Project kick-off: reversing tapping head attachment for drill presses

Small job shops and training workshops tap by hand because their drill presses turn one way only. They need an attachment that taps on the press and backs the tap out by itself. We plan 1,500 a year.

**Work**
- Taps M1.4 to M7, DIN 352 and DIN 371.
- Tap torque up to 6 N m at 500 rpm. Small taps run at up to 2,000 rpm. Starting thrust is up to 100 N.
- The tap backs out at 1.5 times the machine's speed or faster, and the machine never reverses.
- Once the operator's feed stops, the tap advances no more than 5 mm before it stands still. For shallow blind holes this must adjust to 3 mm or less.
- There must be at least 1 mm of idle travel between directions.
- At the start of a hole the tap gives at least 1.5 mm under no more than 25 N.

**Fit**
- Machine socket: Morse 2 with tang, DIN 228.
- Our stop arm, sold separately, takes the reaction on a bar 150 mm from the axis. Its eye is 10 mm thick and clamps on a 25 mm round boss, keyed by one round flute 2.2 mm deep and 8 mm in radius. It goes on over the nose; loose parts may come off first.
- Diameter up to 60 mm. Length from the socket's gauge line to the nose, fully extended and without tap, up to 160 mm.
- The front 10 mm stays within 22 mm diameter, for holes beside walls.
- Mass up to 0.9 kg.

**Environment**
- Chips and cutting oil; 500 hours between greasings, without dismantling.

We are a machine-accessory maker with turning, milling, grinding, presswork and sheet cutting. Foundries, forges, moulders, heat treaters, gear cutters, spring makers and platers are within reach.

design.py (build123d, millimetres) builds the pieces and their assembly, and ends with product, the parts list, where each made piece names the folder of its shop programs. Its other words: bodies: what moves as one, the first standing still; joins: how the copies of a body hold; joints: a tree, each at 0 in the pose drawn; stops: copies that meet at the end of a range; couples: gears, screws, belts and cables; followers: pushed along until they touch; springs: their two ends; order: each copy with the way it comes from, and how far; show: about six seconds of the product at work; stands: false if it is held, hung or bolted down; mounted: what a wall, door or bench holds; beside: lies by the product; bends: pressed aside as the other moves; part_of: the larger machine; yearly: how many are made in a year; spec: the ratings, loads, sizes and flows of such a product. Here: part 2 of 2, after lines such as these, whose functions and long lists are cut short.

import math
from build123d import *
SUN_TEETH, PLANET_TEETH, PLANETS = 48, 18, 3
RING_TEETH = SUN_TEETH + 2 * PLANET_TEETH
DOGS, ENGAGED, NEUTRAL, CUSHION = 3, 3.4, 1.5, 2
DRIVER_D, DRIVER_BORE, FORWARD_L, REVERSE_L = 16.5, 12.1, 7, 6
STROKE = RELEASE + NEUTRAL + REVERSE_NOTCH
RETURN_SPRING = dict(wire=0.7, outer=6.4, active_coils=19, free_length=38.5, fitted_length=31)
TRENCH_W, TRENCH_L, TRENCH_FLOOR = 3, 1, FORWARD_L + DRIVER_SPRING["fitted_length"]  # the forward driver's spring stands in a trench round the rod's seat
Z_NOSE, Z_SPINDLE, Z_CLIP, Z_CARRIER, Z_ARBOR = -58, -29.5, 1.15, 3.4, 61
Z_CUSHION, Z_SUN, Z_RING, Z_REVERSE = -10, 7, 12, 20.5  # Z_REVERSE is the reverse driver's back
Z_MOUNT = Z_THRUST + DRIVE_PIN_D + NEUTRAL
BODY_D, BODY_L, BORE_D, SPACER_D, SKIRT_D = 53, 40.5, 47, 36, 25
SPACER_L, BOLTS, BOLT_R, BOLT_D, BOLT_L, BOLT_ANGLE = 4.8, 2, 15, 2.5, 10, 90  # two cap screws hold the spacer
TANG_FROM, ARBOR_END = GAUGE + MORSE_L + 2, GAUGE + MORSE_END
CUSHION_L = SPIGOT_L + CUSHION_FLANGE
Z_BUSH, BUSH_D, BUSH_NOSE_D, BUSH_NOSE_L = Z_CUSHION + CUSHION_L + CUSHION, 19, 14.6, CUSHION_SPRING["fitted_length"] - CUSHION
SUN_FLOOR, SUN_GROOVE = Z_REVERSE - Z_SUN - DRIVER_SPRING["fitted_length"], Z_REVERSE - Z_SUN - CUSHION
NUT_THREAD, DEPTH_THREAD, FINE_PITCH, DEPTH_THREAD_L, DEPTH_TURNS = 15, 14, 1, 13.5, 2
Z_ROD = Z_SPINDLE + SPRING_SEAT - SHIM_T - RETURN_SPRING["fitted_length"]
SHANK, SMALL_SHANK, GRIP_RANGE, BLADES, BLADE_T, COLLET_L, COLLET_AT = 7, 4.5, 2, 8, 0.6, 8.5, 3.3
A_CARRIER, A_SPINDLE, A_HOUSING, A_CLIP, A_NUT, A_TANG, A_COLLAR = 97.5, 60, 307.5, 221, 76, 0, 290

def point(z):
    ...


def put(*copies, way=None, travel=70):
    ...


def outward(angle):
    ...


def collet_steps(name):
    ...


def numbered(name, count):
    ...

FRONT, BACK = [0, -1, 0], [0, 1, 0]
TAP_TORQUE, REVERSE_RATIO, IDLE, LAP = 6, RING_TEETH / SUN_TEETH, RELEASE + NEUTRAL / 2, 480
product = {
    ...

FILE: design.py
    "followers": [
        {"joint": "reverse driver", "between": ["Reverse driver-1", "Drive pin-1"], "toward": 1},
        {"joint": "forward driver", "between": ["Forward driver-1", "Drive pin-1"], "toward": -1},
        {"joint": "cushion", "between": ["Cushion ring-1", "Depth sleeve-1"], "toward": -1},
        *[{"joint": f"blade {i + 1}", "between": [f"Collet blade-{i + 1}", "Chuck nut-1"], "toward": 1} for i in range(BLADES)],
    ],
    "bends": [["Collet rubber-1", copy] for copy in ("Chuck nut-1", *numbered("Collet blade", BLADES))],
    "stops": [
        {"joint": "spindle.slide", "at": CUSHION, "between": ["Depth sleeve-1", "Cushion ring-1"]},  # with that ring on its own stop
        {"joint": "spindle.slide", "at": -STROKE - CUSHION, "between": ["Drive pin-1", "Reverse driver-1"]},  # with that driver on its own stop
        {"joint": "reverse driver", "at": 0, "between": ["Reverse driver-1", "Thrust washer-1"]},
        {"joint": "reverse driver", "at": -CUSHION, "between": ["Reverse driver-1", "Reversing sleeve-1"]},
        {"joint": "forward driver", "at": 0, "between": ["Forward driver-1", "Spacer-1"]},
        {"joint": "forward driver", "at": CUSHION, "between": ["Forward driver-1", "Mount-1"]},
        {"joint": "cushion", "at": 0, "between": ["Cushion ring-1", "Carrier-1"]},
        {"joint": "cushion", "at": CUSHION, "between": ["Cushion ring-1", "Spindle bearing-1"]},
        {"joint": "depth", "at": 0, "between": ["Depth sleeve-1", "Spindle-1"]},
        {"joint": "depth", "at": 360 * DEPTH_TURNS, "between": ["Collar screw-1", "Spindle-1"]},
    ],
    "couples": [
        *[{"follows": f"planet {i + 1}", "drive": "housing", "ratio": RING_TEETH / PLANET_TEETH, "between": [f"Planet-{i + 1}", "Ring gear-1"]} for i in range(PLANETS)],
        {"follows": "sun", "drive": "planet 1", "ratio": -PLANET_TEETH / SUN_TEETH, "between": ["Reversing sleeve-1", "Planet-1"]},
    ],
    "springs": [
        {"copy": "Return spring-1", "from": ["housing", point(Z_ROD)], "to": ["spindle", point(Z_ROD + RETURN_SPRING["fitted_length"])]},
        {"copy": "Driver spring-1", "from": ["sun", point(Z_SUN + SUN_FLOOR)], "to": ["reverse driver", point(Z_REVERSE)]},
        {"copy": "Driver spring-2", "from": ["forward driver", point(Z_MOUNT + FORWARD_L)], "to": ["housing", point(Z_MOUNT + TRENCH_FLOOR)]},
        {"copy": "Cushion spring-1", "from": ["cushion", point(Z_CUSHION + CUSHION_L)], "to": ["carrier", point(Z_BUSH + BUSH_NOSE_L)]},
    ],
    "order": [
        {"group": "case", "steps": [
            {"put": ["Mount-1"]}, put("Guide rod-1", way=BACK), put("Housing-1", travel=90), put("Housing screw-1", way=outward(A_HOUSING), travel=20),
            put("Key-1"), put("Ring gear-1"), put("Driver spring-2"), put("Forward driver-1"), put("Spacer-1"), put(*numbered("Spacer screw", BOLTS))]},
        {"group": "sun", "steps": [{"put": ["Reversing sleeve-1"]}, put("Bearing outer ring-1", "Bearing inner ring-1")]},
        {"group": "gears", "steps": [
            {"put": ["Carrier-1"]}, *[put(copy, way=BACK) for copy in ("Cushion ring-1", "Cushion spring-1", "Spindle bearing-1", "@sun", "Gear washer-1")],
            *[put(f"Planet-{i + 1}", way=outward(A_CARRIER + 360 * i / PLANETS), travel=20) for i in range(PLANETS)], put(*numbered("Gear pin", PLANETS)),
            put("Driver spring-1", way=BACK), put("Reverse driver-1", way=BACK), put("Thrust washer-1", way=BACK)]},
        {"group": "works", "steps": [
            {"put": ["Spindle-1"]}, put("Guide bush-1", way=BACK), put("Depth sleeve-1", way=BACK, travel=80), put("@gears", way=BACK),
            *[put(f"Drive pin-{i + 1}", way=outward(A_SPINDLE - 360 * i / DOGS), travel=25) for i in range(DOGS)]]},
        {"group": "collet", "steps": collet_steps("Collet")},
        {"group": "small collet", "steps": collet_steps("Small collet")},
        {"put": ["@case"]}, put("@works"), put("Carrier bearing-1"), put("Cover washer-1"), put("Circlip-1"),
        put("Grease plug-1", way=outward(A_HOUSING + 180), travel=20),
        put("Depth collar-1"), put("Collar screw-1", way=outward(A_COLLAR), travel=20),
        *[put(copy, travel=90) for copy in ("Spring washer-1", "Return spring-1", "Rod nut-1", "Tap jaw-1")],
        put("Short jaw screw-1", way=outward(A_SPINDLE), travel=30), put("Chuck sleeve-1"), put("Long jaw screw-1", way=outward(A_SPINDLE + 180), travel=30),
        put("@collet"), put("Chuck nut-1"), put("Arbor-1", way=BACK), put("@small collet", way=outward(0)),
    ],
    "show": [
        {"move": {"spindle.slide": CUSHION}, "seconds": 0.3},
        {"move": {"housing": -LAP, "spindle.slide": -ENGAGED}, "seconds": 1.5, "steady": True},
        {"move": {"spindle.slide": -IDLE}, "seconds": 0.5},
        {"move": {"housing": -2 * LAP, "spindle.turn": LAP}, "seconds": 1.5, "steady": True},
        {"move": {"spindle.slide": -STROKE}, "seconds": 0.5},
        {"move": {"housing": -3 * LAP, "spindle.turn": (2 + REVERSE_RATIO) * LAP}, "seconds": 1.5, "steady": True},
        {"move": {"spindle.slide": 0}, "seconds": 0.5},
    ],
    "stands": False, "mounted": ["Arbor-1", "Carrier-1"], "part_of": "drill press",
    "beside": ["Small collet rubber-1", *numbered("Small collet blade", BLADES)],
    "spec": {
        "mates": [["Arbor-1", "MT2 shank"]],
        # The motor is the drill press's; the tap follows the sun while the reverse driver holds the pins
        "work": [{"drive": "housing", "by": "motor", "out": "sun", "travel": 360 * REVERSE_RATIO, "newtons": 1000 * TAP_TORQUE, "rated": 15000}],
        "size": [BODY_D, Z_ARBOR + ARBOR_END - Z_NOSE, BODY_D], "grams": 750,
        "loads": [{"joint": "housing", "newton_metres": TAP_TORQUE * REVERSE_RATIO}, {"joint": "spindle.turn", "newton_metres": TAP_TORQUE},
                  {"on": "Chuck nut-1", "newtons": 100, "way": BACK, "at": point(Z_NOSE)}],
    },
}
